Subject: Hand-operated fibre alignment station

We are a photonics start-up. Laboratories couple optical fibres to chips on improvised set-ups and lose days to it. We want to sell them a manual alignment station: a breadboard with two hand-driven six-axis positioners and two video microscopes. We expect 60 a year, and the first ten must reach pilot users within five months.

The chip, up to 20 mm long, sits on our own stand with its light path 167 mm above the board. Fibres come in glass blocks, 2.5 × 2.5 × 10 mm, with ribbons up to 2.1 × 0.3 mm. Each fibre needs at least 10 mm of travel in three directions, set to 1 µm a mark or finer. It must turn ±2° in yaw and pitch and ±3° in roll, at 0.01° a mark or finer. One degree of turn may shift its end by 10 µm at most. Users sometimes hang a 0.25 kg tool there. Touching the chip must give a signal and never press harder than 1.5 N. Axes must lock for glue curing without moving the fibre more than 1 µm.

One view comes from within 10° of vertical, the other from the side. Both must reach both fibre ends.

The board needs M6 holes on a 25 mm grid and must hold magnetic bases. Spills and dropped screws must not vanish inside it. Users also want to park two 16 mm curing lamps.

The station stands in a 21 °C laboratory, where lubricant vapour would foul the chips. It gets 1100 × 750 mm of bench, 800 mm of height, 100 kg, and 12 V at no more than 13 W.

We aim to pay €15,000 each. Our builder is a small machine and sheet-metal shop. It has no budget for casting or injection moulds, and its press takes stainless sheet up to 4 mm.

---

**What the fibre's end asks for**

1. **Load cases.** The tool hangs 2.5 N at the fibre's end. Contact with the chip adds up to 1.5 N along the fibre. The rest is the arm's own weight and the springs that keep the screws in touch. These loads are small, so play, stiffness and geometry decide the sizes.

2. **Straight axes below, turning axes above.** With the order reversed, a 5 mm move would carry the fibre 5 mm off the turning centre. One degree would then shift it 5 × 0.0175 = 87 µm, against 10 allowed. So cross, feed and lift come first, then yaw, pitch and roll.

3. **All three turning axes meet at the fibre's end.** An ordinary turntable under the arm, 150 mm away, would move the end 2.6 mm a degree. Curved crossed-roller guides put the centre in free air: rows at R150 and R180 for yaw, R157 and R187 for pitch, R67 and R93 for roll. The 10 µm limit allows 0.57 mm of centre error. Two dowels locate each joint from the drop plate to the pedestal, one in a round hole and one in a slot, so their pitches need not agree.

**Getting below a micrometre by hand**

4. **A lever in each linear stage.** A 0.5 mm screw with 50 marks reads 10 µm, which is too coarse. Differential heads would do, but six of them cost more than plain heads with a lever. The coarse spindle bears on a hardened lever 1.9 mm beside its pivot, and the fine spindle bears 38 mm away. That is 20 to 1, or 0.5 µm a mark.

5. **One 60 × 60 × 27 mm stage, six times.** It is built in two hands, three of each. It runs on crossed rollers, because a dovetail sticks and jumps at this step. Travel is ±6.5 mm. The return spring pulls with 0.58 N/mm × 8.5 mm = 4.9 N at its slackest, and contact with the chip presses the feed stage the same way. The lift stage is turned so that the arm's weight also presses on the screw.

6. **Screw arms for the angles.** Yaw and pitch screws act at 183 and 181 mm, so 10 µm a mark is 0.003°. Roll has only 44 mm. A 0.5 mm pitch would give 0.013° and miss the target, so its head has a 0.25 mm pitch and reads 0.0065°.

7. **Locks beside the rollers.** A thumb screw pinches a thin slotted plate, 0.6 mm on the linear stages and 0.5 mm on the curved ones. The plate gives sideways, so most of the clamping force stays out of the guides.

**Touching glass to chip**

8. **The head gives way.** A rigid nose would pass on whatever the feed screw can push. Here the head rides on a small ball slide against a spring: 0.34 N/mm × 2.5 mm = 0.9 N at first touch, and 1.1 N after the full 0.8 mm. An eddy-current probe sees the movement.

9. **The block drops in from above.** An acetal jaw presses the glass against a milled wall. The back stop is 0.6 mm high, so the ribbon clears it by 0.5 mm.

**Two views without a gantry**

10. **Two rear posts.** A gantry would stand over the chip and the user's hands. Solid 38 mm posts carry the microscopes on dovetail slides, with racks for moves in plan and lead screws for height. Taking 30 N at 250 mm, the post leans 7500 × 306 / (193,000 × 102,000) = 0.12 mrad at the clamp. Dovetails are good enough here and cheaper than rollers.

11. **Tilt joints.** Each microscope turns on a shoulder screw over five disc springs, which hold it by friction. The top one also has a lock screw.

**A board that is stiff, magnetic and closed**

12. **A bonded sandwich.** The board weighs an estimated 53 kg. A solid steel plate of that mass would be 12.5 mm thick. Skins of 3.9 and 5 mm, 91 mm apart, are over a hundred times stiffer in bending, before the core's shear. The top is 430 stainless, which holds magnets. It starts as 4 mm sheet, the press's limit, and is ground.

13. **A cup under every hole.** Strips of formed cups catch liquid and screws. Each hole takes about 19 mm of screw.

**How the pieces are made**

- Brackets, stages and slides: 6061 aluminium, milled and black anodised. Castings would need patterns and still need milled seats. Micrometer bores and dowel holes are masked.
- Levers: O1 tool steel, milled, hardened and ground.
- Board: punched top skin, laser-cut bottom skin, folded core and sides, vacuum-formed cups on a tool the shop can mill.
- Posts, lead screws, pinions and knobs: 303 stainless, turned. Posts and lead screws are ground, pinions hobbed.
- Gibs, racks, lead nuts and pinion bushes: brass, to run against aluminium and stainless.
- Bought: guides, 18 micrometer heads, lenses, cameras, ring lights, probes, springs' wire and fasteners.

**Order of assembly and service**

1. Bond the core, sides and bottom skin, then the top skin with its cups.
2. Build and preload each linear stage on the bench. Backed off 7 mm, its carriage uncovers the four mounting screws, so it also comes off whole.
3. Bolt down the base plates and add cross and feed stages. Join lift stage, drop plate, upright and bridge, and set them on top.
4. Build the curved stages, hooking their springs from outside. Add gusset, pedestal, head and arm.
5. Fit posts, clamps, slides and microscopes, and set the gibs.
6. Run camera and light leads down the posts. Every lead ends in its own plug beyond the board's edge.

Rollers, lever pivots and spindle tips get low-outgassing PFPE grease.

**Check against the brief**

- Travel 10 mm, 1 µm a mark: met, 13 mm and 0.5 µm.
- Angles: met, ±2.5° in yaw and pitch, ±4.2° in roll, 0.0065° a mark at worst.
- End shift of 10 µm a degree: to be tested on assembled stacks.
- Chips to 20 mm: met, the fibre ends open to 23 mm. That leaves 1.5 mm a side to draw back.
- Light path at 167 mm, glass blocks and ribbons: met, 167 mm at mid travel with a 2.5 × 2.5 × 10 mm seat.
- 0.25 kg tool: to be tested. It adds 2.5 × 165 / 30 = 14 N to each yaw roller row; the small ball slide is the doubtful link, and its 2.5 × 73 = 180 N mm must be held against the maker's rating.
- Contact under 1.5 N, with a signal: missed as a hard limit. The force stays within about 1.3 N, with the tool on and the arm pitched, until the head has given way by 0.8 mm. Then the head meets its stop, and only the signal warns the user. The slide's friction is to be tested. Nor does the head yield when cross or lift drives the glass against the chip: that gives no signal and has no limit. A mount that yields and signals in those directions too must be designed. Before release, the head must be able to give way over the feed stage's whole travel, from stop to stop, with the force still under 1.5 N. That is 14 mm. With 0.2 N kept for the tool and the pitch, the spring and the slide's friction may add less than 1.5 - 0.2 - 0.9 = 0.4 N on the way, so the spring's rate must stay below 0.029 N/mm, a twelfth of the present one. Still to be worked out are that spring, a longer ball slide, as the 22 mm one would be left with 8 mm of overlap, room for the head's tongue above the roll stage, and a new place for the touch probe, which now stands in the tongue's way, 0.9 mm from it. The model doesn't have this yet: its head still meets its stop after 0.8 mm.
- Locking within 1 µm: to be tested.
- Views: met, with a compromise. Upright, with the fibres at mid travel, the top microscope stops 4 mm short of the right fibre and 14 mm short of the left. Tilted 7° it reaches both. The side view reaches both.
- Grid, magnets, closed holes: met. The M6 threads are only 3.9 mm deep, so their tightening torque must be worked out and stated.
- Lamp parking: not settled. The two bushes have the lamps' own 16 mm, so the buyer must give the lamps' largest diameter and the bores be reamed to clear it.
- Vapour: to be tested with the chosen grease and the ball slides' oil.
- Bench and height: met, about 920 × 635 mm with plugs, and 695 mm with the top microscope raised and fully tilted.
- 100 kg: met on an estimate of 80 kg.
- 12 V, 13 W: met by the cameras, ring lights and probes alone, 2 × 3 + 2 × 3 + 2 × 0.12 = 12.2 W. That leaves out the probe display and the monitors; the buyer must say whether they share the 13 W.
- First ten in five months, then 60 a year: not shown. No casting or injection mould stands in the way, but the curved guides are ground to order and set the date. Their maker's delivery time and the shop's hours a station are still needed.
- €15,000: not costed; bought parts and shop hours must be added up before release. The repeated stage, plain micrometers, dovetails and sheet-metal board serve it.

Two weak spots remain. Aluminium arms 271 mm long grow 271 × 0.023 = 6 µm a kelvin toward the chip, and the steel board takes back about half. The other 3 µm pass the 1 µm allowed in glue curing after a third of a kelvin. How steady the laboratory stays must be asked of the buyer; if it drifts more, the arms need a metal that grows like the board. The top microscope hangs to one side of its depth slide, whose knob will need an estimated 40 N of friction × 4.25 mm of pinion radius = 0.17 N m. That friction must be measured, and a knob wider than 20 mm fitted if it turns stiffly.

design.py (build123d, millimetres) builds the pieces and their assembly, and ends with product, the parts list, where each made piece names the folder of its shop programs. Its other words: bodies: what moves as one, the first standing still; joins: how the copies of a body hold; joints: a tree, each at 0 in the pose drawn; stops: copies that meet at the end of a range; couples: gears, screws, belts and cables; followers: pushed along until they touch; springs: their two ends; cables: drawn only; order: each copy with the way it comes from, and how far; show: about six seconds of the product at work; carries: the load of its use; yearly: how many are made in a year; spec: the ratings, loads, sizes and flows of such a product; tools: tool points with their payload; tolerances: datums, sizes and fits that matter, by piece. Part 1 of 4:

FILE: design.py
"""Manual fibre alignment station: two six-axis stacks and two video microscopes on a steel breadboard."""

from collections import defaultdict, namedtuple
from functools import cache
from math import acos, asin, cos, degrees, hypot, pi, radians, sin, sqrt, tan

from build123d import *


X, Y, Z = Vector(1, 0, 0), Vector(0, 1, 0), Vector(0, 0, 1)
CUT = Mode.SUBTRACT

# Metric screws, by size: pitch, clearance hole, counterbore, head diameter, hexagon socket
Metric = namedtuple("Metric", "pitch clear counterbore head socket")
METRIC = {2: Metric(0.4, 2.4, 4.4, 3.8, 1.5), 3: Metric(0.5, 3.4, 6, 5.5, 2.5), 4: Metric(0.7, 4.5, 8, 7, 3),
          5: Metric(0.8, 5.5, 10, 8.5, 4), 6: Metric(1, 6.6, 11, 10, 5), 8: Metric(1.25, 9, 15, 13, 6)}
POINT = 1 / tan(radians(59))  # height of a drill's point over its radius
PLAY = 0.04  # running fits; it comes off the shaft
TIGHT = 0.03  # holes for pressed balls and dowels are reamed so much under size
DOWEL_D, DOWEL_L, DOWEL_HOLE = 3, 10, 6  # a dowel stands half out of the piece that it is pressed into
DOWEL_FLOAT = 0.5  # the second dowel of a pair has so much room each way along its slot
PIN_D, PIN_NECK = 2.5, 2.5  # spring and stop pins; a spring pin has its neck so far from its free end
SEAT = 4  # metal under a sunk screw's head
LEAD_IN, TICK_DEPTH = 0.3, 0.2
TAP, REAM = "tap", "ream"

# Breadboard
BOARD_L, BOARD_W, BOARD_H, SKIN_T, SKIN_R = 900, 600, 100, 5, 8
TOP_SKIN_SHEET, TOP_SKIN_T = 4, 3.9  # ground flat within 0.1 over 600, from the thickest stainless sheet that the turret takes
GRID, GRID_COLUMNS, GRID_ROWS, GRID_THREAD = 25, 34, 22, 6  # M6 on the metric optical table grid
SIDE_INSET, SIDE_T, SIDE_FLANGE, SIDE_GAP = 8, 2, 14, 16  # wall, flanges and gap at the corners
CORNER_LEG, CORNER_T, CORNER_R = 48, 1, 3
CORE_T, CORE_R, CORE_PERIOD, CORE_SLANT, CORE_L = 0.6, 1, 100, 60, 836
CORE_NOTCH_L, CORE_NOTCH_DEPTH = 20, 2  # room for the cup strip's flange, which stays as thick as its sheet, and for its glue
CUP_D, CUP_END_D, CUP_H, CUP_T, CUP_STRIP_W = 16, 9, 15, 0.6, 21  # each hole takes 19 mm of screw
FOOT_D, FOOT_H, FOOT_INSET = 50, 5, 130
CORE_H = BOARD_H - SKIN_T - TOP_SKIN_T
CORNER_H = CORE_H - 0.4
TOP = FOOT_H + BOARD_H

# Stacks: x from their mirror plane, z from the board's top
MIRROR_X = -20
PLATE_L, PLATE_W, PLATE_T, PLATE_X, PLATE_Y = 142, 118, 15, 324, -137.5
PLATE_SLOT_L, PLATE_SLOT_Y, PLATE_SEAT = 118, 2 * GRID, 7
PLATE_BOLTS_X = (14, 14 + GRID)  # from the plate's middle: outside the stack, where a key comes straight down on them
STACK_X, LIFT_INSET = 283, 7
LIFT_X = STACK_X - LIFT_INSET
BRIDGE_T, UPRIGHT_T, UPRIGHT_TOP, BRIDGE_SCREWS_X = 14, 12, 114, (-2 * LIFT_INSET, 0, 2 * LIFT_INSET)
SPARE_HOLES_Z = UPRIGHT_TOP - 8
LIFT_Y, LIFT_Z = -36, 71  # the lift stage's foot
DROP_T, DROP_TOP, DROP_SLANT = 12, 38, 48
TIP = Vector(5, -100, 167)  # the end face of the fibre block in its seat

# Micrometer head: z along the spindle from the stem's shoulder, at mid travel
STEM_D, STEM_L, SPINDLE_D, SPINDLE_OUT = 9.5, 9.5, 6, 19
SLEEVE_D, SLEEVE_L, THIMBLE_D, THIMBLE_KNURL_D, THIMBLE_FROM, THIMBLE_TO = 10.5, 20, 12, 13.5, 10, 34
SPINDLE_PITCH, ROLL_SPINDLE_PITCH, SPINDLE_DOME = 0.5, 0.25, 8
STROKE, ROLL_STROKE = 16, 6.5  # the roll head's own stroke ends the roll at 4.2 degrees, 0.6 mm of feed before the stage's pin would land
LUG_T, LUG_HALF, LUG_OVER = 8, 8, 8.5
NUT_LUG_T, STEM_NUT_D, STEM_NUT_T = 6, 13, 3  # the pitch micrometer is held by a nut on its stem, M9.5 x 0.5

# Crossed-roller guides, size 2
RAIL_W, RAIL_H, RAIL_GAP, RAIL_HOLE, ROLLER_D, ROLLER_PITCH, CAGE_T = 5.5, 6, 1, 2.5, 2, 4, 0.3
RAIL_L, RAIL_END, CAGE_L, RAIL_SCREW_SEAT, RAIL_HOLE_PITCH = 60, 1.5, 45, 2, 15  # VR2-60 with 11 rollers
RAIL_HOLES_X = [(k - 1.5) * RAIL_HOLE_PITCH for k in range(4)]
RAIL_BACK = RAIL_GAP / 2 + RAIL_W  # from the rollers to a rail's back
VEE = ROLLER_D / sqrt(2) - RAIL_GAP / 2
PRELOAD_GAP, RELIEF = 0.3, 0.5  # behind the rail that is set; between a rail or skirt and what passes it

# Linear stage: x along its travel, the coarse micrometer at -x, the fine one at +y.
# Rollers, lever pivot and both spindle tips run in low-outgassing PFPE grease.
STAGE, STAGE_H, STAGE_HOLES, STAGE_SEAT = 60, 27, 25, 2  # four M4 on a 50 mm square
STAGE_TRAVEL, STAGE_STOP, ACCESS_D = 6.5, 7, 7.4  # backed off to its stop, the carriage lays all four screws open
RAIL_Y, RAIL_Z, PRELOAD_X = 14, 6, 11
RAIL_IN, RAIL_OUT, RAIL_TOP = RAIL_Y - RAIL_BACK, RAIL_Y + RAIL_BACK, RAIL_Z + RAIL_H
INNER_RAIL_SCREWS, OUTER_RAIL_SCREWS = ([(x, side * y) for x in RAIL_HOLES_X for side in (-1, 1)] for y in (RAIL_IN + RAIL_HOLE, RAIL_OUT - RAIL_HOLE))
SPINDLE_Z, COARSE_SHOULDER = 20, -43.5
LEVER_ARM, LEVER_OFFSET, LEVER_CRANK, LEVER_HUB_R, LEVER_NOSE_R = 38, 1.9, 7.5, 5, 2.5  # 20 to 1
LEVER_T, LEVER_W, LEVER_SET_BACK, PIVOT_D, PIVOT_L = 4.8, 4, 3, 4, 5
LEVER_TAIL, TAIL_T, TAIL_HOLE = 11.4, 1.6, 1.6
LEVER_FLOOR, LEVER_ROOF, LEVER_WINDOW = SPINDLE_Z - PIVOT_L / 2, SPINDLE_Z + SPINDLE_D / 2 + RELIEF, (24, 29.2)
LEVER_FILLET, ROOM_FILLET, FINE_ANGLE = 2.2, 3.1, 30
FINE_PUSH = Vector(cos(radians(FINE_ANGLE)), -sin(radians(FINE_ANGLE)))
FINE_OUT = Z.cross(FINE_PUSH)
PIVOT = Vector(COARSE_SHOULDER + SPINDLE_OUT + LEVER_HUB_R, LEVER_OFFSET)
NOSE = FINE_OUT * LEVER_ARM + FINE_PUSH * LEVER_CRANK
ELBOW = NOSE + FINE_PUSH * LEVER_SET_BACK
FINE_SHOULDER = PIVOT + NOSE - FINE_PUSH * (LEVER_NOSE_R + SPINDLE_OUT) + Z * SPINDLE_Z
LEVER_SWING = degrees(asin(STAGE_TRAVEL / LEVER_ARM))
STAGE_SPRING_X, STAGE_SPRING_Z, TROUGH_W = (-24, 17), 4, 7

# Springs
Coil = namedtuple("Coil", "outer wire coils free")
COILS = {"Stage spring": Coil(5, 0.6, 26, 23.5),  # 4.5 to 13.4 N
         "Roll spring": Coil(5, 0.5, 16, 15),  # 2 to 7.2 N
         "Touch spring": Coil(3, 0.3, 12, 13)}  # 0.9 to 1.2 N
STAGE_SPRING_L, ROLL_SPRING_L = STAGE_SPRING_X[1] - STAGE_SPRING_X[0] - PIN_D, 25.5
TAIL_HOOK = PIVOT + Vector(LEVER_W / 2, -LEVER_TAIL, SPINDLE_Z)
TAIL_PIN = TAIL_HOOK + X * (STAGE_SPRING_L + PIN_D / 2)

# Locks: a thumb screw pinches a thin slotted plate, so its force stays out of the rollers
LOCK_GAP, LOCK_SLOT_W, LOCK_LET_OFF = 0.1, 3.6, 0.05
LOCK_PLATE_T, LOCK_X, LOCK_Z, LOCK_SCREWS_X, LOCK_SCREW_Z = 0.6, -25, 10, (-3, 9), 2.9
BLADE_T, BLADE_Z, BLADE_SCREW_AT, BLADE_SCREW_Z, ARC_LOCK_Z = 0.5, (-8, 13.5), 6, -4.5, 9.5


class Frame:
    """Axes in which a group of pieces is laid out. Those of the left stack are left-handed."""

    def __init__(self, origin=(0, 0, 0), x=X, y=Y, z=Z):
        self.origin, self.x, self.y, self.z = Vector(origin), x, y, z
        self.hand = round(x.cross(y).dot(z))

    def way(self, v):
        v = Vector(v)
        return self.x * v.X + self.y * v.Y + self.z * v.Z

    def at(self, p):
        return self.origin + self.way(p)

    def sub(self, origin=(0, 0, 0), x=X, y=Y, z=Z):
        return Frame(self.at(origin), self.way(x), self.way(y), self.way(z))

    def place(self, p=(0, 0, 0), z=Z, x=None):
        x = x or (X if abs(z.dot(X)) < 1e-6 else Y if abs(z.dot(Y)) < 1e-6 else Z)
        return Plane(self.at(p), self.way(x), self.way(z)).location


# Angular stages, measured from the right fibre tip, where their axes meet. Each has a frame on its rail seat:
# x runs out to the middle between its two roller rows, z along the axis toward the table.
# row: from that middle to each row; span, screws, swing: half angles of the rails, of their screws and of the room between the stops;
# wall: radius of the side that carries the lock; half: half the table's length; mouth: y of the end where the spring is anchored.
Arc = namedtuple("Arc", "frame radius row span screws swing wall half floor table tip push spring spring_x mouth")
BALL_D, BALL_PROUD, ARC_SPRING_Z, TUNNEL_D = 5, 1.7, -1, 6
ANCHOR_W, ANCHOR_T, ANCHOR_SCREW, ANCHOR_EYE, ANCHOR_BAR = 7, 1, 5, 2, 1  # eyes and bar span the spring's whole loop
PITCH_AT, PITCH_MICROMETER, PITCH_ARM, PITCH_TIP = 30, 45, 181, 39
PITCH_OUT = Vector(cos(radians(PITCH_AT)), 0, -sin(radians(PITCH_AT)))
PITCH_PUSH = -Vector(cos(radians(PITCH_AT + PITCH_MICROMETER)), sin(radians(PITCH_AT + PITCH_MICROMETER)))
YAW = Arc(Frame((0, 0, -137)), radius=165, row=15, span=7.7, screws=3.8, swing=2.5, wall=140, half=25, floor=18, table=7,
          tip=Vector(183, -24, 17), push=Y, spring="Stage spring", spring_x=165, mouth=-25)
PITCH = Arc(Frame((0, 8, 0), PITCH_OUT, PITCH_OUT.cross(Y), -Y), radius=172, row=15, span=6.7, screws=4.6, swing=2.5, wall=197, half=23, floor=14, table=8,
            tip=Z.cross(PITCH_PUSH) * PITCH_ARM - PITCH_PUSH * PITCH_TIP + Z * 22.5, push=PITCH_PUSH, spring="Stage spring", spring_x=172, mouth=-27)
ROLL = Arc(Frame((109, 0, 0), -Z, -Y, -X), radius=80, row=13, span=15, screws=7, swing=5, wall=103, half=24, floor=9, table=11,
           tip=Vector(44, 5, 0), push=-Y, spring="Roll spring", spring_x=79, mouth=24)
YAW_BEAM_X, YAW_BEAM_FRONT, YAW_BEAM_TOP, YAW_LUG_BOTTOM = (196, 225), -33, -115, -148
YAW_BASE_BACK, YAW_TABLE_BACK, YAW_EAR_T, YAW_POST_X, YAW_POST_W = 30, 37, 6.8, (150, 162), 12
YAW_BOTTOM, YAW_TOP = YAW.frame.origin.Z - YAW.floor, YAW.frame.origin.Z + RAIL_H + YAW.table
YAW_BEAM_SCREWS = [(x, z) for x in (203, 218) for z in (-146, -125)]
YAW_BEAM_DOWELS = [(sum(YAW_BEAM_X) / 2, z) for z in (-151, -120)]
PITCH_FOOT_X, PITCH_FOOT_T, PITCH_NECK = (143, 181), 8, 162
PITCH_FOOT_SCREWS, PITCH_FOOT_DOWELS = ([(x, 30.5) for x in pair] for pair in ((154, 170), (146.5, 177.5)))
PITCH_TOP, PITCH_BOTTOM, PITCH_FLANGE_T = -60, -116, 8
ROLL_BOTTOM, ROLL_TABLE_TOP, ROLL_EAR_T = -105, -55, 10
ROLL_BACK, ROLL_FRONT = ROLL.frame.origin.X + ROLL.floor, ROLL.frame.origin.X - RAIL_H - ROLL.table
ROLL_SCREWS, ROLL_DOWELS = [(-13, -63.5), (-18.5, -101)], [(-1.5, -63.5), (-1.5, -97)]

# Gusset and fibre holder, measured from the right fibre tip
GUSSET_X, GUSSET_Y, GUSSET_TOP, GUSSET_BOTTOM, GUSSET_LIP, GUSSET_WALL = 42, (-18, 38), -54, -99, 7, 6
GUSSET_SCREWS_Z, GUSSET_DOWELS = (-68, -88), [(-8, -78), (20, -78)]
HOLDER_X, HOLDER_Y = 73, 18
PEDESTAL_W, PEDESTAL_TOP, PEDESTAL_GAP, OIL_HOLE_Z = 40, -28, 0.3, -34
PEDESTAL_SCREWS, PEDESTAL_DOWELS = ([(HOLDER_X + s * 10 * way, HOLDER_Y + s * 15.25) for s in (-1, 1)] for way in (1, -1))
TOUCH_L, TOUCH_W, TOUCH_BED_W, TOUCH_H, TOUCH_HOLES, TOUCH_TRAVEL = 22, 17, 9, 8, 8, 0.8
TONGUE_L, TONGUE_W, BED_SLOT, TABLE_SLOT, SLOT_ROOM = 24, 20, 0.5, 1, 0.1  # slots locate the slide's bed and table
WELL_X, WELL_W, WELL_FLOOR = (59, HOLDER_X + TONGUE_L / 2 + TOUCH_TRAVEL), 22.4, -43  # its outer wall stops the head
PROBE_FACE, SHIPPING_TIP, PRELOAD_TIP = WELL_X[1] + 0.1, WELL_X[1] + 0.2, 87.5  # the tongue's travel lies in the middle of the probe's range
TOUCH_Z, TOUCH_SIDE, TOUCH_SPRING_DEPTH, PROBE_D, PROBE_L = -31.5, 6, 8, 4, 16
BED_SEAT, TONGUE_SEAT = 4.5, 8.5
PRELOAD_D, PRELOAD_L, PRELOAD_GRIP_D, PRELOAD_THREAD = 5, 27.5, 7, (0, 6.5)
HEAD_L, HEAD_W, HEAD_TOP, HEAD_GAP, HEAD_SCREW_Y = 36, 26, 14, 0.5, 14
HUB_R, HUB_Z, HUB_SCREW, HUB_SEAT, HANDLE_ANGLE, ARM_T, SPIGOT_D, SPIGOT_IN = 19, -5.5, 13, 5, 55, 10, 8, 6
# The seat takes a glass fibre-array or pigtail block, 2.5 x 2.5 x 10
FIBRE_BLOCK, FIBRE_BLOCK_L, STICK_OUT, FIBRE_BEND = 2.5, 10, 3, 40
BACK_STOP_H, FIBRE_WAY = 0.6, 2  # an eight-fibre ribbon, 2.1 x 0.3, passes 0.5 above the stop and 0.95 from the way's wall
NOSE_BOTTOM, NOSE_TOP = -7.5, 11
JAW_L, JAW_T, JAW_TOP, JAW_BITE, JAW_SCREW = 6, 2.5, 2, 0.15, (6.5, -4.6)

# Upright blocks
BLOCK_W, BLOCK_T, BLOCK_H, BLOCK_Y, BLOCKS_X = 56, 25, 84, 155, (-275, 250)
BLOCK_BORE, BUSH_BORE, BLOCK_BORE_AT, BLOCK_SCREW_X, SLIT = 22, 16, (-5, 66), 15, 2
BLOCK_FOOT_L, BLOCK_FOOT_T, BLOCK_FOOT_SCREW = 42, 12, 32.5

# Posts, in the board's frame
POST_D, POST_TOP, POST_Y, LEFT_POST_X, RIGHT_POST_X = 38, 362, 112.5, -204, 168
FLANGE_D, FLANGE_T, FLANGE_REGISTER, FLANGE_SLOT, FLANGE_SEAT, POST_SEAT = 84, 15, 2, 21, 7, 4.5
CLAMP_H, CLAMP_R, CLAMP_FACE, CLAMP_EAR, CLAMP_EAR_T, CLAMP_SCREW_X, CLAMP_FLAT = 76, 26, 43, 44, 20, -34, (1.5, 53)
LEFT_CLAMP_Z, RIGHT_CLAMP_Z, LIFT_ABOVE_CLAMP = 313, 319, 7

# Dovetail slides, greased: x along their travel, the gib at +y
SLIDE_L, SLIDE_W, SLIDE_HOLES = 90, 40, 14
DOVE_HALF, DOVE_H, DOVE_ANGLE, DOVE_LAND, DOVE_RELIEF, GIB_T = 9, 5.5, 60, 0.3, 0.3, 3
DOVE_LEAN = 1 / tan(radians(DOVE_ANGLE))
DIMPLE_D, DIMPLE_DEPTH, SCALE_HALF, VERNIER_PITCH = 3.2, 1.7, 40, 0.9
LIFT_SHOULDER, LIFT_H, LIFT_CARRIAGE_L, LIFT_TRAVEL, LIFT_BASE_Y, LIFT_TOP_Y, LIFT_GIB_X = 9, 22, 42, 22, 15.5, 6.5, 14
LEAD_D, LEAD_PITCH, LEAD_END_D, LEAD_OUT, NUT_D, NUT_FROM = 6, 1, 4, 38, 9, 4  # thread and nut
COLLAR_D, COLLAR_L, LIFT_KNOB_D, LIFT_KNOB_L, KNOB_DEPTH = 12, 5, 13, 11, 8
THRUST_WASHER_T, SHOULDER_LIFT = 1.6, 0.5  # the lead screw's shoulder stays clear of the base
LEFT_LIFT_AT, RIGHT_LIFT_AT, FOCUS_AT = 13, 0, 5
RACK_SHOULDER, RACK_SLIDE_H, RACK_RANGE, RACK_TOP_X, RACK_GIB_X = 18, 28, (-35, 20), 25, 30
MODULE, PINION_TEETH, BACKLASH, PINION_Z, PINION_FACE = 0.5, 17, 0.06, 6.25, 7
PINION_R = MODULE * PINION_TEETH / 2
PINION_SHAFT_D, PINION_END_D, PINION_IN, PINION_OUT, BUSH_D, RACK_KNOB_D, RACK_KNOB_L = 6, 5, 14, 49, 10, 20, 11
RACK_W, RACK_L, RACK_BACK, RACK_GAPS, RACK_SCREW_X = 6, 88, 17, 49, 40.8
RACK_STOP, RACK_STOP_SEAT = Vector(-sum(RACK_RANGE) / 2, 7), 20.7

# Microscope brackets
LEG_T, LEG_SEAT, OVER_T, OVER_Z, OVER_REACH, OVER_SCREW_Y, OVER_SEAT = 8, 3.6, 6, 355, 75, 15, 2
COVE_R, COVE_LAND = 3, 0.8
REACH_T, REACH_Z, REACH_L = 8, 267, 147.5
RISER_FOOT_T, RISER_PIVOT, RISER_TOP, RISER_X, RISER_Y, JOINT_T = 8, 35, 43, 31, -4, 12
TILT_REACH, TILT_FACE_Z = 41, -1
TILT_PIVOT_D, TILT_PIVOT_L, PIVOT_THREAD_L, PIVOT_HEAD = 8, 12, 11, (13, 5.5)  # shoulder screw ISO 7379, for both microscopes
DISC_D, DISC_BORE, DISC_T, DISC_FITTED, DISCS = 16, 8.2, 0.9, 1, 5  # disc springs DIN 2093 A16 in series, each 1.25 high when free
DISC_POCKET_D, PIVOT_WEB = DISC_D + 1, TILT_PIVOT_L - DISCS * DISC_FITTED  # the web under the springs lets the pivot's shoulder seat
TILT_UP, TILT_PIN_R, HANGER_SWING, HANGER_PIN_R = 15, 13, 5, 9
TILT_LOCK_R, TILT_LOCK_ANGLE, TILT_LOCK_SLOT_W, WASHER_T = 15, 45, 5, 0.8
RING_BORE, RING_T, RING_ARM_R, RING_ARM_REACH, RING_ARM_DROP = 50, 13, 34, 56, 23
NECK_FOOT_T, NECK_X, NECK_HALF, NECK_PIVOT = 5, (-13, 3), 13.5, 39
HANGER_R, HANGER_RING_X, HANGER_RING_Y, HANGER_DROP = 31, 22, -30.5, 100

# Video microscope: z along the light, from the underside of the barrel's flange
BARREL_D, BARREL_NOSE, BARREL_TOP, NOSE_THREAD_D, C_MOUNT_D = 36, -84, 123, 28, 25.4  # C-mount, 1 inch x 32
BARREL_SCREW_D, BARREL_SCREW_SINK, BARREL_CAP_D, BARREL_CAP = 3, 1, 10, (-96, -49)
BARREL_SCREWS = [(-64, 14), (-128, 27), (-124, 100), (-132, -49), BARREL_CAP]  # angle and height
CAMERA_W, CAMERA_H, LIGHT_D, LIGHT_L, LIGHT_BORE = 62, 35, 57, 23, 30
VIDEO_SOCKET, POWER_SOCKET, LIGHT_LEAD_Z, LIGHT_LEAD_IN = (-4, 19), (16, 19), -9, 3

# Leads, plugs and clips
LEADS = {"video": 4, "light": 2.5, "camera": 3, "probe": 2}
HDMI, HDMI_GRIP, JACK_D, JACK_GRIP_D = (14, 4.5), (20, 10), 5.5, 9  # HDMI type A; 5.5 x 2.1 barrel plug
PLUG_IN, PLUG_L, ANGLE_PLUG_L, LANE, LIGHT_PLUG_D, SENSOR_PLUG_D = 8, 18, 10, 5, 7.5, 6.5
CLIP_W, CLIP_H, CLIP_Y, CLIPS_Z = 22, 12, 24, (200, 80)


# ---------------------------------------------------------------- features

def polygon(*corners):
    """A sketch through corners (u, v), or (u, v, radius) where one is rounded."""
    with BuildSketch() as sketch:
        Polygon(*[c[:2] for c in corners], align=None)
        for u, v, radius in (c for c in corners if len(c) == 3):
            fillet(sketch.vertices().sort_by_distance((u, v, 0))[0], radius)
    return sketch.sketch


def rectangle(u0, u1, v0, v1, radius=0):
    return polygon(*[(u, v, radius) if radius else (u, v) for u, v in ((u0, v0), (u1, v0), (u1, v1), (u0, v1))])


def slot(a, b, width):
    with BuildSketch() as sketch:
        middle = ((a[0] + b[0]) / 2, (a[1] + b[1]) / 2)
        SlotCenterPoint(middle, b, width)
    return sketch.sketch


def disc(radius, inner=0, at=(0, 0)):
    with BuildSketch() as sketch, Locations(at):
        Circle(radius)
        if inner:
            Circle(inner, mode=CUT)
    return sketch.sketch


def prism(sketch, axis, start, end, mode=Mode.ADD, frame=Frame()):
    """Extrudes a sketch along x (drawn in y, z), y (drawn in x, z) or z (drawn in x, y)."""
    plane, way = {"x": (Plane.YZ, X), "y": (Plane.XZ, Y), "z": (Plane.XY, Z)}[axis]
    extrude(frame.place() * Pos(way * start) * (plane * sketch), end - start, dir=frame.way(way), mode=mode)


def block(x0, x1, y0, y1, z0, z1, mode=Mode.ADD, frame=Frame()):
    prism(rectangle(x0, x1, y0, y1), "z", z0, z1, mode, frame)


def slit(*box):
    block(*box, CUT)


def turned(*profile, mode=Mode.ADD):
    """Revolves corners (radius, z) about z."""
    revolve(Plane.XZ * polygon(*profile), Axis.Z, mode=mode)


def drilled(points, way, *steps, blind=False):
    """Holes from points along way, in steps of (diameter, depth) or (diameter, depth, TAP or REAM).
    A blind one ends in the drill's point; a reamed mouth from 5 mm up has a lead-in."""
    upward = {"align": (Align.CENTER, Align.CENTER, Align.MIN), "mode": CUT}
    with Locations(*[Plane(Vector(p), z_dir=way).location for p in points]):
        for d, depth, *_ in steps:
            Cylinder(d / 2, depth, **upward)
        if blind:
            with Locations((0, 0, depth)):
                Cone(d / 2, 0, d / 2 * POINT, **upward)
        mouth = steps[0][0] / 2
        if REAM in steps[0] and mouth >= 2.5:
            Cone(mouth + LEAD_IN, mouth - LEAD_IN, 2 * LEAD_IN, **upward)


def reamed(points, way, d, depth, blind=False):
    """H7."""
    drilled(points, way, (d, depth, REAM), blind=blind)


def threaded(points, way, size, depth):
    """Threads that run out into the open."""
    drilled(points, way, (size, depth, TAP))


def tapped(points, way, size, depth):
    """Blind threads, with the tap drill going three pitches deeper."""
    pitch = METRIC[size].pitch
    drilled(points, way, (size, depth, TAP), (size - pitch, depth + 3 * pitch), blind=True)


def counterbored(points, way, size, through, seat=SEAT):
    drilled(points, way, (METRIC[size].counterbore, through - seat), (METRIC[size].clear, through))


def slotted(a, b, way, width, depth):
    """A slot along way, whose ends are centred on the points a and b."""
    extrude(Plane(a, b - a, way) * slot((0, 0), ((b - a).length, 0), width), depth, dir=way, mode=CUT)


def dowel_seats(points, way, through=0):
    """For dowels that are pressed in; blind, unless the piece is only so thick there."""
    reamed(points, way, DOWEL_D - TIGHT, through or DOWEL_HOLE, blind=not through)


def dowel_holes(points, way, through=0):
    """For the piece that slips onto them: a reamed hole locates it, and a slot that points at the hole clocks it, whatever their pitch.
    Seats, hole and slot are masked for anodising."""
    first, second = map(Vector, points)
    along = (second - first).normalized() * DOWEL_FLOAT
    reamed([first], way, DOWEL_D + PLAY / 2, through or DOWEL_HOLE, blind=not through)
    slotted(second - along, second + along, way, DOWEL_D + PLAY, through or DOWEL_HOLE)


def ticks(marks, y, edge, way):
    """V-shaped scale marks (x, length) on the side at y, running from the edge at that height up (1) or down (-1)."""
    section = polygon((-TICK_DEPTH, y), (TICK_DEPTH, y), (0, y + TICK_DEPTH)).face()
    add([Solid.extrude(Pos(x, 0, edge) * section, Z * way * length) for x, length in marks], mode=CUT)


SCALE = [(x, 4 if x % 10 == 0 else 3 if x % 5 == 0 else 2) for x in range(-SCALE_HALF, SCALE_HALF + 1)]
VERNIER = [(k * VERNIER_PITCH, 3 if k % 5 == 0 else 2) for k in range(-5, 6)]  # reads 0.1 mm


def four(u, v):
    return [(a * u, b * v) for a in (-1, 1) for b in (-1, 1)]


def mirrored(part):
    with BuildPart() as left:
        add(mirror(part, Plane.YZ, mode=Mode.PRIVATE))
    return left.part


# ---------------------------------------------------------------- breadboard

GRID_POINTS = [((i - (GRID_COLUMNS - 1) / 2) * GRID, (j - (GRID_ROWS - 1) / 2) * GRID)
               for i in range(GRID_COLUMNS) for j in range(GRID_ROWS)]
CORE_CROSSINGS = [k * CORE_PERIOD / 2 for k in range(-8, 9)]


def make_top_skin():
    rim = rectangle(-BOARD_L / 2, BOARD_L / 2, -BOARD_W / 2, BOARD_W / 2, SKIN_R).wire()
    holes = [Wire.make_circle(GRID_THREAD / 2, Plane((x, y, 0))) for x, y in GRID_POINTS]
    with BuildPart() as part:
        extrude(Face(rim, holes), TOP_SKIN_T, clean=False)
    return part.part


def make_bottom_skin():
    with BuildPart() as part:
        with BuildSketch():
            RectangleRounded(BOARD_L, BOARD_W, SKIN_R)
        extrude(amount=SKIN_T)
    return part.part


def side_length(span):
    return span - 2 * (SIDE_INSET + SIDE_GAP)


def side_channel(span):
    """A channel whose web faces -y and whose flanges are bonded to the skins."""
    t, outer = SIDE_T, 2 * SIDE_T
    with BuildPart() as part:
        section = polygon((0, 0, outer), (SIDE_FLANGE, 0), (SIDE_FLANGE, t), (t, t, t), (t, CORE_H - t, t),
                          (SIDE_FLANGE, CORE_H - t), (SIDE_FLANGE, CORE_H), (0, CORE_H, outer))
        prism(section, "x", -side_length(span) / 2, side_length(span) / 2)
    return part.part


def make_long_side():
    return side_channel(BOARD_L)


def make_short_side():
    return side_channel(BOARD_W)


def make_corner_cover():
    t = CORNER_T
    with BuildPart() as part:
        prism(polygon((-t, -t, CORNER_R + t), (CORNER_LEG, -t), (CORNER_LEG, 0), (0, 0, CORNER_R), (0, CORNER_LEG), (-t, CORNER_LEG)),
              "z", (CORE_H - CORNER_H) / 2, (CORE_H + CORNER_H) / 2)
    return part.part


def core_corners():
    """Corners of a core strip's middle line. Its flats and slants pass between the sealing cups."""
    rise = (GRID - CORE_T) / 2
    run = rise / tan(radians(CORE_SLANT))
    corners = [(x + side * run, side * rise * (-1) ** k) for k, x in enumerate(CORE_CROSSINGS) for side in (-1, 1)]
    return [(-CORE_L / 2, corners[0][1]), *corners, (CORE_L / 2, corners[-1][1])]


def make_core_strip():
    """Its flats are bonded to the neighbouring strips. The notches pass the cup strip; both edges have them, as every other strip lies upside down."""
    with BuildPart() as part:
        with BuildSketch():
            with BuildLine():
                FilletPolyline(*core_corners(), radius=CORE_R + CORE_T / 2)
                offset(amount=CORE_T / 2, side=Side.BOTH)
            make_face()
            Rectangle(CORE_L - 0.01, 2 * GRID, mode=Mode.INTERSECT)
        extrude(amount=CORE_H)
        with Locations(*[(x, 0, z) for x in CORE_CROSSINGS for z in (0, CORE_H)]):
            Box(CORE_NOTCH_L, 2 * GRID, 2 * CORE_NOTCH_DEPTH, mode=CUT)
    return part.part


def make_cup_strip():
    """One cup under each hole keeps dirt and dropped screws out of the core."""
    with BuildPart() as cup:
        block(-GRID / 2, GRID / 2, -CUP_STRIP_W / 2, CUP_STRIP_W / 2, 0, CUP_T)
        turned((0, CUP_T), (CUP_D / 2 + CUP_T, CUP_T), (CUP_END_D / 2 + CUP_T, CUP_H + CUP_T), (0, CUP_H + CUP_T))
        turned((0, 0), (CUP_D / 2, 0), (CUP_END_D / 2, CUP_H), (0, CUP_H), mode=CUT)
    with BuildPart() as part:
        with GridLocations(GRID, GRID, GRID_COLUMNS, 1):
            add(cup.part)
    return part.part


def make_foot():
    with BuildPart() as part:
        turned((0, 0), (FOOT_D / 2, 0), (FOOT_D / 2 - 4, -FOOT_H), (0, -FOOT_H))
    return part.part


# ---------------------------------------------------------------- linear stages and their brackets

def make_base_plate():
    with BuildPart() as part:
        prism(rectangle(-PLATE_L / 2, PLATE_L / 2, -PLATE_W / 2, PLATE_W / 2, 2), "z", 0, PLATE_T)
        for y in (-PLATE_SLOT_Y, PLATE_SLOT_Y):
            ends = (-PLATE_SLOT_L / 2, y), (PLATE_SLOT_L / 2, y)
            prism(slot(*ends, METRIC[6].clear), "z", 0, PLATE_T, CUT)
            prism(slot(*ends, METRIC[6].counterbore), "z", PLATE_SEAT, PLATE_T, CUT)
        tapped([(STACK_X - PLATE_X + x, y, PLATE_T) for x, y in four(STAGE_HOLES, STAGE_HOLES)], -Z, 4, 8)
    return part.part


def make_stage_base():
    half, lug_face, (first, last) = STAGE / 2, -STAGE / 2 - STAGE_STOP, STAGE_SPRING_X
    with BuildPart() as part:
        prism(polygon((half, -half), (half, half), (-half, half), (-half, LUG_HALF, 4), (COARSE_SHOULDER, LUG_HALF),
                      (COARSE_SHOULDER, -LUG_HALF), (-half, -LUG_HALF, 4), (-half, -half)), "z", 0, RAIL_Z)
        for side in (-1, 1):  # leaves the rail seats
            block(-half, half, *sorted((side * RAIL_Y, side * half)), RAIL_Z - RELIEF, RAIL_Z, CUT)
        block(lug_face, half, -RAIL_IN, RAIL_IN, 0, RAIL_TOP)  # the inner rails' shoulder
        block(COARSE_SHOULDER, lug_face, -LUG_HALF, LUG_HALF, 0, STAGE_H - RELIEF)  # micrometer lug
        # The spring is hooked on from below, once the carriage is on. The end of the slot above it stops the carriage's pin.
        prism(slot((first, 0), (last + STAGE_STOP, 0), TROUGH_W + 1), "z", 0, STAGE_SPRING_Z + 3, CUT)
        prism(slot((last - STAGE_STOP, 0), (last + STAGE_STOP + (PIN_D - TROUGH_W) / 2, 0), TROUGH_W), "z", 0, RAIL_TOP, CUT)
        reamed([(first, 0, RAIL_TOP)], -Z, PIN_D, RAIL_TOP - STAGE_SPRING_Z)
        counterbored([(x, y, RAIL_Z) for x, y in four(STAGE_HOLES, STAGE_HOLES)], -Z, 4, RAIL_Z, STAGE_SEAT)
        counterbored([(x, y, 0) for x, y in INNER_RAIL_SCREWS], Z, 3, RAIL_Z, RAIL_SCREW_SEAT)
        reamed([(COARSE_SHOULDER, 0, SPINDLE_Z)], X, STEM_D, lug_face - COARSE_SHOULDER)
        threaded([((COARSE_SHOULDER + lug_face) / 2, LUG_HALF, SPINDLE_Z)], -Y, 3, LUG_HALF)
        for side in (-1, 1):  # the lock plate fits either side
            tapped([(x, side * half, LOCK_SCREW_Z) for x in LOCK_SCREWS_X], Y * -side, 3, 6.5)
    return part.part


def lever_room(front, back):
    """The part between two values of y of the room in which the lever swings."""
    pivot = tuple(PIVOT)[:2]
    ends = [tuple(PIVOT + p.rotate(Axis.Z, turn * (LEVER_SWING + 0.5)))[:2] for p, turn in ((NOSE, 1), (ELBOW, -1))]
    with BuildSketch() as sketch:
        add([disc(LEVER_HUB_R + 1, at=(PIVOT.X, 0)), slot(pivot, (PIVOT.X, TAIL_HOOK.Y), 10)])
        add([*[slot(pivot, end, 8) for end in ends], slot(*ends, 10), polygon(pivot, *ends)])
        add(rectangle(-STAGE, STAGE, front, back), mode=Mode.INTERSECT)
        offset(amount=-ROOM_FILLET)
        offset(amount=ROOM_FILLET)
    return sketch.sketch


def make_stage_carriage_r():
    """The lever lies above the rails, in a pocket that the next stage covers; only its nose, beyond the rail's wall, has a room open below."""
    half, side, skirt = STAGE / 2, STAGE / 2 - LOCK_GAP, RAIL_Z + RELIEF
    peak = FINE_SHOULDER + FINE_OUT * LUG_HALF
    toe, heel = peak - FINE_OUT * ((peak.Y - side) / FINE_OUT.Y), peak - FINE_PUSH * ((peak.Y - side) / FINE_PUSH.Y)
    with BuildPart() as part:
        prism(polygon((-half, -side), (half, -side), (half, side), (heel.X, side, 8), (peak.X, peak.Y, 1), (toe.X, side, 4), (-half, side)),
              "z", skirt, STAGE_H)
        block(-half, half, -RAIL_OUT - PRELOAD_GAP, RAIL_OUT, skirt, RAIL_TOP, CUT)
        block(-half, half, -RAIL_Y, RAIL_Y, RAIL_TOP, RAIL_TOP + RELIEF, CUT)
        prism(lever_room(-STAGE, LEVER_WINDOW[1]), "z", LEVER_FLOOR, STAGE_H, CUT)
        prism(lever_room(LEVER_WINDOW[0], STAGE), "z", skirt, LEVER_ROOF, CUT)
        prism(slot((PIVOT.X, TAIL_PIN.Y), (TAIL_PIN.X, TAIL_PIN.Y), TROUGH_W), "z", LEVER_FLOOR - RELIEF, STAGE_H, CUT)
        drilled([(-half, 0, SPINDLE_Z)], X, (STEM_D + 1, 6.5), blind=True)  # way for the coarse spindle and its stem
        threaded([PIVOT + Z * LEVER_FLOOR], -Z, 3, LEVER_FLOOR - RAIL_TOP)
        reamed([(STAGE_SPRING_X[1], 0, RAIL_TOP), (TAIL_PIN.X, TAIL_PIN.Y, RAIL_TOP)], Z, PIN_D, STAGE_H - RAIL_TOP)
        tapped([(x, y, STAGE_H) for x, y in four(STAGE_HOLES, STAGE_HOLES)], -Z, 4, 7.5)
        for y in (-STAGE_HOLES, STAGE_HOLES):  # a hole and a notch for the base's screws
            drilled([(STAGE_STOP - STAGE_HOLES, y, STAGE_H)], -Z, (ACCESS_D, STAGE_H - skirt))
            prism(disc(ACCESS_D / 2, at=(STAGE_STOP + STAGE_HOLES, y)), "z", skirt, STAGE_H, CUT)
        counterbored([(x, y, STAGE_H) for x, y in OUTER_RAIL_SCREWS], -Z, 3, STAGE_H - RAIL_TOP, RAIL_SCREW_SEAT)
        threaded([(x, -side, RAIL_Z + RAIL_H / 2) for x in (-PRELOAD_X, PRELOAD_X)] + [(LOCK_X, -side, LOCK_Z)], Y, 3, side - RAIL_OUT)
        reamed([FINE_SHOULDER], FINE_PUSH, STEM_D, STEM_L + 4.5, blind=True)  # opens into the lever's room
        threaded([peak + FINE_PUSH * (LUG_T / 2)], -FINE_OUT, 3, LUG_HALF)
    return part.part


def make_stage_carriage_l():
    return mirrored(make_stage_carriage_r())


def make_lever():
    """The coarse spindle bears on its hub beside the pivot, the fine one on its nose, which stands proud of the arm.
    A spring on its tail turns it back with 85 N mm or more; even dry, at a friction of 0.6, the lift's 31 N hold it with only 81."""
    with BuildPart() as part:
        with BuildSketch(Plane.XY.offset(-LEVER_T / 2)):
            with Locations((0, -LEVER_OFFSET)):
                Circle(LEVER_HUB_R)
            with Locations(NOSE):
                Circle(LEVER_NOSE_R)
            add([slot(tuple(a)[:2], tuple(ELBOW)[:2], LEVER_W) for a in (Vector(), NOSE)])
            add(slot((0, 0), (0, -LEVER_TAIL), LEVER_W))
            offset(amount=LEVER_FILLET)
            offset(amount=-LEVER_FILLET)
        extrude(amount=LEVER_T)
        for side in (-1, 1):  # the tail's end is thin enough for the spring's hook
            block(-LEVER_W, LEVER_W, -LEVER_TAIL - LEVER_W, 3 - LEVER_TAIL, *sorted((side * TAIL_T / 2, side * LEVER_T)), CUT)
        reamed([(0, 0, LEVER_T / 2)], -Z, PIVOT_D, LEVER_T)
        drilled([(0, -LEVER_TAIL, TAIL_T / 2)], -Z, (TAIL_HOLE, TAIL_T))
    return part.part


def make_lock_plate():
    """Its slotted arm reaches to the stage's end, where a finger gets at the thumb screw under the bridge too."""
    root, end, tip = LOCK_SCREWS_X[0] - 4, LOCK_SCREWS_X[1] + 4, LOCK_X - STAGE_STOP - 5
    corners = (root, 0.2), (end, 0.2), (end, LOCK_Z + 4.3), (tip, LOCK_Z + 4.3), (tip, LOCK_Z - 4.3), (root, LOCK_Z - 4.3)
    with BuildPart() as part:
        prism(polygon(*[(*corner, 1.5) for corner in corners]), "z", 0, LOCK_PLATE_T)
        prism(slot((LOCK_X - STAGE_STOP, LOCK_Z), (LOCK_X + STAGE_STOP, LOCK_Z), LOCK_SLOT_W), "z", 0, LOCK_PLATE_T, CUT)
        drilled([(x, LOCK_SCREW_Z, 0) for x in LOCK_SCREWS_X], Z, (METRIC[3].clear, LOCK_PLATE_T))
    return part.part


BRIDGE_Z = PLATE_T + 2 * STAGE_H
BRIDGE_BACK = LIFT_Y - STAGE_H - UPRIGHT_T - PLATE_Y
BRIDGE_SCREWS_Z = BRIDGE_Z + BRIDGE_T / 2


def make_bridge():
    """Lies on the feed stage and reaches back to the upright, which takes the inner three of its four end holes."""
    half = STAGE / 2
    with BuildPart() as part:
        block(-half, half, -half, BRIDGE_BACK, 0, BRIDGE_T)
        counterbored([(x, y, BRIDGE_T) for x, y in four(STAGE_HOLES, STAGE_HOLES)], -Z, 4, BRIDGE_T)
        tapped([(k * LIFT_INSET, BRIDGE_BACK, BRIDGE_T / 2) for k in (-3, -1, 1, 3)], -Y, 4, 10)
    return part.part


def make_bridge_upright():
    """Holds the lift stage, whose middle is its origin. The two threads along its top take a fibre clip."""
    half, top = STAGE / 2, UPRIGHT_TOP - LIFT_Z
    with BuildPart() as part:
        prism(polygon((-half, -half), (half, -half), (half, top, 4), (-half, top, 4)), "y", -UPRIGHT_T, 0)
        counterbored([(x, -UPRIGHT_T, z) for x, z in four(STAGE_HOLES, STAGE_HOLES)], Y, 4, UPRIGHT_T)
        counterbored([(x, 0, BRIDGE_SCREWS_Z - LIFT_Z) for x in BRIDGE_SCREWS_X], -Y, 4, UPRIGHT_T)
        threaded([(s * GRID / 2, -UPRIGHT_T, SPARE_HOLES_Z - LIFT_Z) for s in (-1, 1)], Y, 4, UPRIGHT_T)
    return part.part


def make_drop_plate_r():
    """Rides on the lift stage and reaches down and inward to the yaw stage. Its origin is the lift stage's middle."""
    half = STAGE / 2
    shift, corner = TIP - Vector(LIFT_X, 0, LIFT_Z), LIFT_INSET - half
    inner, outer, bottom = YAW_BEAM_X[0] + shift.X, YAW_BEAM_X[1] + shift.X, YAW_BOTTOM + shift.Z
    knee = DROP_TOP - (corner - inner) * tan(radians(DROP_SLANT))
    with BuildPart() as part:
        prism(polygon((half, -half, 3), (half, DROP_TOP, 3), (corner, DROP_TOP, 5), (inner, knee, 5), (inner, bottom), (outer, bottom),
                      (outer, -half - 14, 8.5), (outer + 14, -half, 8.5)), "y", 0, DROP_T)
        threaded([(x, 0, z) for x, z in four(STAGE_HOLES, STAGE_HOLES)], Y, 4, DROP_T)
        counterbored([(x + shift.X, DROP_T, z + shift.Z) for x, z in YAW_BEAM_SCREWS], -Y, 4, DROP_T)
        dowel_holes([(x + shift.X, 0, z + shift.Z) for x, z in YAW_BEAM_DOWELS], Y)
    return part.part


def make_drop_plate_l():
    return mirrored(make_drop_plate_r())


# ---------------------------------------------------------------- angular stages

def polar(radius, angle, height=0):
    return Vector(radius * cos(radians(angle)), radius * sin(radians(angle)), height)


def bent(section, half_angle):
    """Sweeps a section (radius, z) along an arc that is centred on +x."""
    revolve(Rot(0, 0, -half_angle) * (Plane.XZ * section), Axis.Z, 2 * half_angle)


def rail_back(arc, row, on_table):
    """The radius of a rail's back, in the inner (-1) or the outer (1) row. The table's two rails embrace the base's."""
    return arc.radius + row * (arc.row + (RAIL_BACK if on_table else -RAIL_BACK))


def rail_screws(arc, on_table, height, rows=(-1, 1)):
    return [polar(rail_back(arc, row, on_table) + row * (-RAIL_HOLE if on_table else RAIL_HOLE), side * arc.screws, height)
            for row in rows for side in (-1, 1)]


def lock_side(arc):
    """The lock and the preload screws are on the stage's inner (-1) or outer (1) side."""
    return 1 if arc.wall > arc.radius else -1


def blade_radius(arc):
    return arc.wall + lock_side(arc) * LOCK_GAP


def blade_screws(arc):
    return [side * degrees(BLADE_SCREW_AT / arc.wall) for side in (-1, 1)]


def spring_ends(arc):
    """At the anchor plate and at the table's pin, and the way from one to the other."""
    anchor, way = Vector(arc.spring_x, arc.mouth, ARC_SPRING_Z), Y if arc.mouth < 0 else -Y
    return anchor, anchor + way * (ROLL_SPRING_L if arc is ROLL else STAGE_SPRING_L), way


def shoulder(arc):
    return arc.tip - arc.push * SPINDLE_OUT


def stem_screw_way(arc):
    """From the micrometer's stem out through the side of its lug."""
    return -X if arc is YAW else -Z


def arc_seats(arc):
    """Leaves a ridge on an angular stage's base, with a seat for a rail on each side."""
    inner, outer, far = rail_back(arc, -1, False), rail_back(arc, 1, False), 2 * arc.radius
    for area, floor in ((disc(inner), 0), (disc(far, outer), 0), (disc(arc.radius - arc.row), -RELIEF), (disc(far, arc.radius + arc.row), -RELIEF)):
        prism(area, "z", floor, RAIL_H, CUT, arc.frame)


def arc_base_holes(arc):
    """For the rails, the spring and the lock blade. The spring lies in a tunnel through the ridge; a slot's end stops the table's pin."""
    f, (anchor, hook, way) = arc.frame, spring_ends(arc)
    counterbored([f.at(p) for p in rail_screws(arc, False, -arc.floor)], f.z, 3, arc.floor, RAIL_SCREW_SEAT)
    near, last = ((hook + way * (PIN_D / 2)).rotate(Axis.Z, turn * way.Y * arc.swing) for turn in (-1, 1))
    start, end = near.Y - way.Y * 4, last.Y - way.Y * sqrt(((TROUGH_W - PIN_D) / 2) ** 2 - (last.X - arc.spring_x) ** 2)
    prism(slot((arc.spring_x, start), (arc.spring_x, end), TROUGH_W), "z", ARC_SPRING_Z - TROUGH_W / 2, RAIL_H, CUT, f)
    drilled([f.at(anchor)], f.way(way), (TUNNEL_D, abs(start - arc.mouth)))
    tapped([f.at(anchor - X * ANCHOR_SCREW)], f.way(way), 2, 6)
    for angle in blade_screws(arc):
        tapped([f.at(polar(blade_radius(arc) + lock_side(arc) * 0.1, angle, BLADE_SCREW_Z))], f.way(polar(-lock_side(arc), angle)), 3, 6.6)


def arc_channel(arc):
    """The underside of an angular stage's table: a seat and a wall for each of its rails."""
    side = lock_side(arc)
    inner, outer = (rail_back(arc, row, True) + row * PRELOAD_GAP * (row == side) for row in (-1, 1))
    prism(disc(outer, inner), "z", 0, RAIL_H, CUT, arc.frame)
    prism(disc(arc.radius + arc.row, arc.radius - arc.row), "z", 0, RAIL_H + RELIEF, CUT, arc.frame)


def arc_table_holes(arc, over=0):
    """For the rails, the spring's pin, the preload screws and the lock screw. The counterbores go on through what stands so far over the table."""
    f, side, top, (_, hook, way) = arc.frame, lock_side(arc), RAIL_H + arc.table, spring_ends(arc)
    counterbored([f.at(p) for p in rail_screws(arc, True, top + over)], -f.z, 3, arc.table + over, RAIL_SCREW_SEAT)
    reamed([f.at(hook + way * (PIN_D / 2) + Z * (top - ARC_SPRING_Z))], -f.z, PIN_D, arc.table)
    for angle in (-arc.screws, arc.screws):
        threaded([f.at(polar(arc.wall + side * 0.1, angle, RAIL_H / 2))], f.way(polar(-side, angle)), 3, abs(arc.wall - rail_back(arc, side, True)))
    tapped([f.at((arc.wall + side * 0.1, 0, ARC_LOCK_Z))], f.x * -side, 3, 8.5)


def micrometer_seat(arc):
    f, out, wall = arc.frame, stem_screw_way(arc), arc.floor if arc is ROLL else LUG_OVER
    reamed([f.at(shoulder(arc))], f.way(arc.push), STEM_D, LUG_T)
    threaded([f.at(shoulder(arc) + arc.push * (LUG_T / 2) + out * wall)], -f.way(out), 3, wall)


def ball_seat(arc):
    depth = BALL_D / 2 - BALL_PROUD + BALL_D / 2 * (hypot(1, POINT) - POINT)
    reamed([arc.frame.at(arc.tip + arc.push * BALL_PROUD)], arc.frame.way(arc.push), BALL_D - TIGHT, depth, blind=True)


def beside_pitch_spindle(along, out):
    """The point (x, z) that lies so far behind the pitch spindle's tip and so far outside its axis."""
    p = PITCH.frame.at(PITCH.tip - PITCH.push * along + Z.cross(PITCH.push) * out)
    return p.X, p.Z


def on_pitch_end(along, x=None, z=None):
    """The point (x, z) with this x or z on the pitch stage's end face that lies so far along from its middle."""
    up = PITCH.frame.y
    return ((along - z * up.Z) / up.X, z) if x is None else (x, (along - x * up.X) / up.Z)

def make_yaw_base_r():
    (beam_in, beam_out), back, lug_front = YAW_BEAM_X, LIFT_Y - TIP.Y, shoulder(YAW).Y
    seat, lug_in, lug_back = YAW.frame.origin.Z, YAW.tip.X - LUG_OVER, lug_front + LUG_T
    lug = (lug_in, lug_front), (beam_in + 4, lug_front, 2), (beam_in + 4, YAW_BEAM_FRONT, 5.5)
    with BuildPart() as part:
        prism(polygon((YAW.wall - 10, YAW.mouth), (lug_in, YAW.mouth, 5.5), (lug_in, lug_back), (beam_in + 1, lug_back), (beam_in + 1, back), (beam_in, back),
                      (beam_in, YAW_BASE_BACK, 8.5), (YAW.wall - 10, YAW_BASE_BACK)), "z", YAW_BOTTOM, seat + RAIL_H)
        block(YAW.wall, beam_out, lug_back, YAW.mouth, seat - RELIEF, YAW_TOP, CUT)
        prism(disc(blade_radius(YAW)), "z", YAW_BOTTOM, YAW_TOP, CUT)
        arc_seats(YAW)
        prism(polygon(*lug, (beam_out, YAW_BEAM_FRONT, 2), (beam_out, back), (beam_in, back), (beam_in, lug_back, 3.5), (lug_in, lug_back)),
              "z", YAW_BOTTOM, YAW_BEAM_TOP)
        block(lug_in, beam_in - 4, lug_front, lug_back, YAW_BEAM_TOP, seat + YAW.tip.Z + LUG_HALF)
        block(lug_in - 4, beam_out, lug_front, YAW.mouth, YAW_BOTTOM, YAW_LUG_BOTTOM, CUT)
        prism(rectangle(beam_in + 4, beam_out - 4, YAW.mouth + 5, back - 16, 6), "z", YAW_BOTTOM, YAW_BEAM_TOP - 7, CUT)
        tapped([(x, back, z) for x, z in YAW_BEAM_SCREWS], -Y, 4, 8)
        dowel_seats([(x, back, z) for x, z in YAW_BEAM_DOWELS], -Y)
        arc_base_holes(YAW)
        micrometer_seat(YAW)
    return part.part


def make_yaw_base_l():
    return mirrored(make_yaw_base_r())


def make_yaw_table_r():
    """An ear holds the ball for the yaw spindle, and a post the one on which the pitch spindle stands."""
    face, (post_in, post_out), middle = YAW.tip.Y + BALL_PROUD, YAW_POST_X, PITCH.frame.at(PITCH.tip).Y
    x, z = beside_pitch_spindle(-BALL_PROUD, 0)
    slope = tan(radians(90 - PITCH_MICROMETER))
    with BuildPart() as part:
        with BuildSketch(Plane.XY.offset(YAW_TOP)):
            add(disc(2 * YAW.radius - YAW.wall, YAW.wall))
            add(rectangle(0, 2 * YAW.radius, -YAW.half, YAW_TABLE_BACK), mode=Mode.INTERSECT)
        extrude(amount=RELIEF - RAIL_H - YAW.table)
        arc_channel(YAW)
        block(YAW.tip.X - 5, YAW.tip.X + 5, face, face + YAW_EAR_T, YAW_TOP, YAW.frame.at(YAW.tip).Z + 4.5)
        prism(polygon((post_in, YAW_TOP), (post_out, YAW_TOP), *[(u, z - (u - x) * slope) for u in (post_out, post_in)]),
              "y", middle - YAW_POST_W / 2, middle + YAW_POST_W / 2)
        threaded([(x, y, YAW_TOP) for x, y in PITCH_FOOT_SCREWS], -Z, 4, YAW.table)
        dowel_seats([(x, y, YAW_TOP) for x, y in PITCH_FOOT_DOWELS], -Z, YAW.table)
        arc_table_holes(YAW)
        ball_seat(YAW)
        ball_seat(PITCH)
    return part.part


def make_yaw_table_l():
    return mirrored(make_yaw_table_r())


def make_pitch_base_r():
    (foot_in, foot_out), seat, inner, wall = PITCH_FOOT_X, PITCH.frame.origin.Y, ROLL_BACK + 6, blade_radius(PITCH)
    with BuildPart() as part:
        with BuildSketch(Plane.XZ.offset(RAIL_H - seat)) as sketch:
            add(polygon((inner, PITCH_TOP - 1), on_pitch_end(PITCH.mouth, x=inner), (*on_pitch_end(PITCH.mouth, x=foot_in), 3.5), (foot_in, YAW_TOP),
                        (wall, YAW_TOP), on_pitch_end(PITCH.half, x=wall), on_pitch_end(PITCH.half, z=PITCH_TOP - 1)))
            Circle(wall, mode=Mode.INTERSECT)
            add(rectangle(foot_in + 5, PITCH_NECK, YAW_TOP, PITCH_BOTTOM + 10))
            fillet(sketch.vertices().sort_by_distance((PITCH_NECK, -sqrt(wall ** 2 - PITCH_NECK ** 2), 0))[0], 5)
        extrude(amount=-RAIL_H - PITCH.floor)
        arc_seats(PITCH)
        block(foot_in, foot_out, seat + PITCH.floor, YAW_TABLE_BACK, YAW_TOP, YAW_TOP + PITCH_FOOT_T)
        counterbored([(x, y, YAW_TOP + PITCH_FOOT_T) for x, y in PITCH_FOOT_SCREWS], -Z, 4, PITCH_FOOT_T)
        dowel_holes([(x, y, YAW_TOP) for x, y in PITCH_FOOT_DOWELS], Z)
        arc_base_holes(PITCH)
    return part.part


def make_pitch_base_l():
    return mirrored(make_pitch_base_r())


def make_pitch_table_r():
    """It carries its own micrometer, so that the holder's weight helps the spring to keep the spindle on its ball."""
    seat, flange = PITCH.frame.origin.Y, ROLL_BACK + PITCH_FLANGE_T
    front, lug_front = seat - RAIL_H - PITCH.table, PITCH.frame.at(PITCH.tip).Y - LUG_OVER
    lug = [beside_pitch_spindle(SPINDLE_OUT - a, b * LUG_HALF) for a, b in ((0, -1), (0, 1), (NUT_LUG_T, 1), (NUT_LUG_T, -1))]
    with BuildPart() as part:
        prism(polygon((ROLL_BACK, PITCH_TOP), (ROLL_BACK, ROLL_BOTTOM), (*on_pitch_end(-PITCH.half, z=ROLL_BOTTOM), 8.5), on_pitch_end(-PITCH.half, z=PITCH_BOTTOM),
                      (PITCH.wall, PITCH_BOTTOM), on_pitch_end(PITCH.half, x=PITCH.wall), on_pitch_end(PITCH.half, z=PITCH_TOP)), "y", front, seat - RELIEF)
        prism(polygon(*lug[:2], (*lug[2], 2), lug[3]), "y", lug_front, front)
        prism(disc(2 * PITCH.wall, PITCH.wall), "y", lug_front, seat, CUT)
        block(ROLL_BACK, flange, -ROLL.half, front, ROLL_BOTTOM, PITCH_TOP)
        arc_channel(PITCH)
        drilled([(ROLL_BACK, y, z) for y, z in ROLL_SCREWS], X, (METRIC[4].clear, PITCH_FLANGE_T))
        dowel_seats([(ROLL_BACK, y, z) for y, z in ROLL_DOWELS], X)
        arc_table_holes(PITCH, ROLL.half + front)
        reamed([PITCH.frame.at(shoulder(PITCH))], PITCH.frame.way(PITCH.push), STEM_D, NUT_LUG_T)
    return part.part


def make_pitch_table_l():
    return mirrored(make_pitch_table_r())


def make_roll_base_r():
    seat, half, lug_top, lug_back = ROLL.frame.origin.X, ROLL.half, LUG_OVER - ROLL.tip.X, LUG_T - ROLL.half
    with BuildPart() as part:
        with BuildSketch(Plane.YZ.offset(ROLL_BACK)) as sketch:
            add(polygon((-half, ROLL_BOTTOM), (half, ROLL_BOTTOM), (half, PITCH_TOP), (lug_back, PITCH_TOP, 3.5), (lug_back, lug_top), (-half, lug_top)))
            Circle(blade_radius(ROLL), mode=Mode.INTERSECT)
            add(polygon((-half, ROLL_BOTTOM + 10), (-half, ROLL_BOTTOM), (lug_back, ROLL_BOTTOM), (lug_back + 10, ROLL_BOTTOM + 10)))  # for the lower screw
            fillet(sketch.vertices().sort_by_distance((lug_back + 3, ROLL_BOTTOM + 3, 0))[0], 3.5)
        extrude(amount=-RAIL_H - ROLL.floor)
        arc_seats(ROLL)
        block(seat - LUG_HALF, ROLL_BACK, -half, lug_back, -ROLL.tip.X - LUG_HALF, lug_top)
        threaded([(ROLL_BACK, y, z) for y, z in ROLL_SCREWS], -X, 4, ROLL.floor)
        dowel_holes([(ROLL_BACK, y, z) for y, z in ROLL_DOWELS], -X)
        arc_base_holes(ROLL)
        micrometer_seat(ROLL)
    return part.part


def make_roll_base_l():
    return mirrored(make_roll_base_r())


def make_roll_table_r():
    seat, half, top = ROLL.frame.origin.X, ROLL.half, ROLL_TABLE_TOP
    ear, ear_top = BALL_PROUD - ROLL.tip.Y, 5 - ROLL.tip.X
    with BuildPart() as part:
        with BuildSketch(Plane.YZ.offset(ROLL_FRONT)):
            add(polygon((-half, ROLL_BOTTOM), (half, ROLL_BOTTOM), (half, top), (ear + ROLL_EAR_T, top, 3.5), (ear + ROLL_EAR_T, ear_top), (ear, ear_top),
                        (ear, top, 3.5), (-half, top)))
            Circle(ROLL.wall, mode=Mode.INTERSECT)
        extrude(amount=seat - RELIEF - ROLL_FRONT)
        arc_channel(ROLL)
        block(seat - RELIEF, seat + 4.5, ear, ear + ROLL_EAR_T, top + 4, ear_top)  # reaches over the base to the spindle
        threaded([(ROLL_FRONT, 0, z) for z in GUSSET_SCREWS_Z], X, 4, ROLL.table)
        dowel_seats([(ROLL_FRONT, y, z) for y, z in GUSSET_DOWELS], X)
        arc_table_holes(ROLL)
        ball_seat(ROLL)
    return part.part


def make_roll_table_l():
    return mirrored(make_roll_table_r())


def blade_slot(arc):
    """Half the length of a lock blade's slot between centres, and half the blade's width."""
    travel = round(arc.wall * radians(arc.swing), 1)
    return travel, travel + 4.2


def lock_blade(arc):
    """Rolled to the side of its base. It gives 0.1 mm to the table for some 10 N, and slides along no roller row."""
    r, side, (travel, half) = blade_radius(arc), lock_side(arc), blade_slot(arc)
    with BuildPart() as part:
        bent(rectangle(*sorted((r, r + side * BLADE_T)), *BLADE_Z), degrees(half / r))
        prism(slot((-travel, ARC_LOCK_Z), (travel, ARC_LOCK_Z), LOCK_SLOT_W), "x", r - 2, r + 2, CUT)
        for angle in blade_screws(arc):
            drilled([polar(r - 2, angle, BLADE_SCREW_Z)], polar(1, angle), (METRIC[3].clear, 4))
    return part.part


def make_yaw_lock_blade():
    return lock_blade(YAW)


def make_pitch_lock_blade():
    return lock_blade(PITCH)


def make_roll_lock_blade():
    return lock_blade(ROLL)


def make_spring_anchor():
    """Closes the spring's tunnel. The hook is drawn out of the tunnel and hung on the bar between the two eyes."""
    with BuildPart() as part:
        prism(slot((-ANCHOR_SCREW, 0), (0, 0), ANCHOR_W), "z", 0, ANCHOR_T)
        drilled([(0, side * (ANCHOR_BAR + ANCHOR_EYE) / 2, 0) for side in (-1, 1)], Z, (ANCHOR_EYE, ANCHOR_T))
        drilled([(-ANCHOR_SCREW, 0, 0)], Z, (METRIC[2].clear, ANCHOR_T))
    return part.part
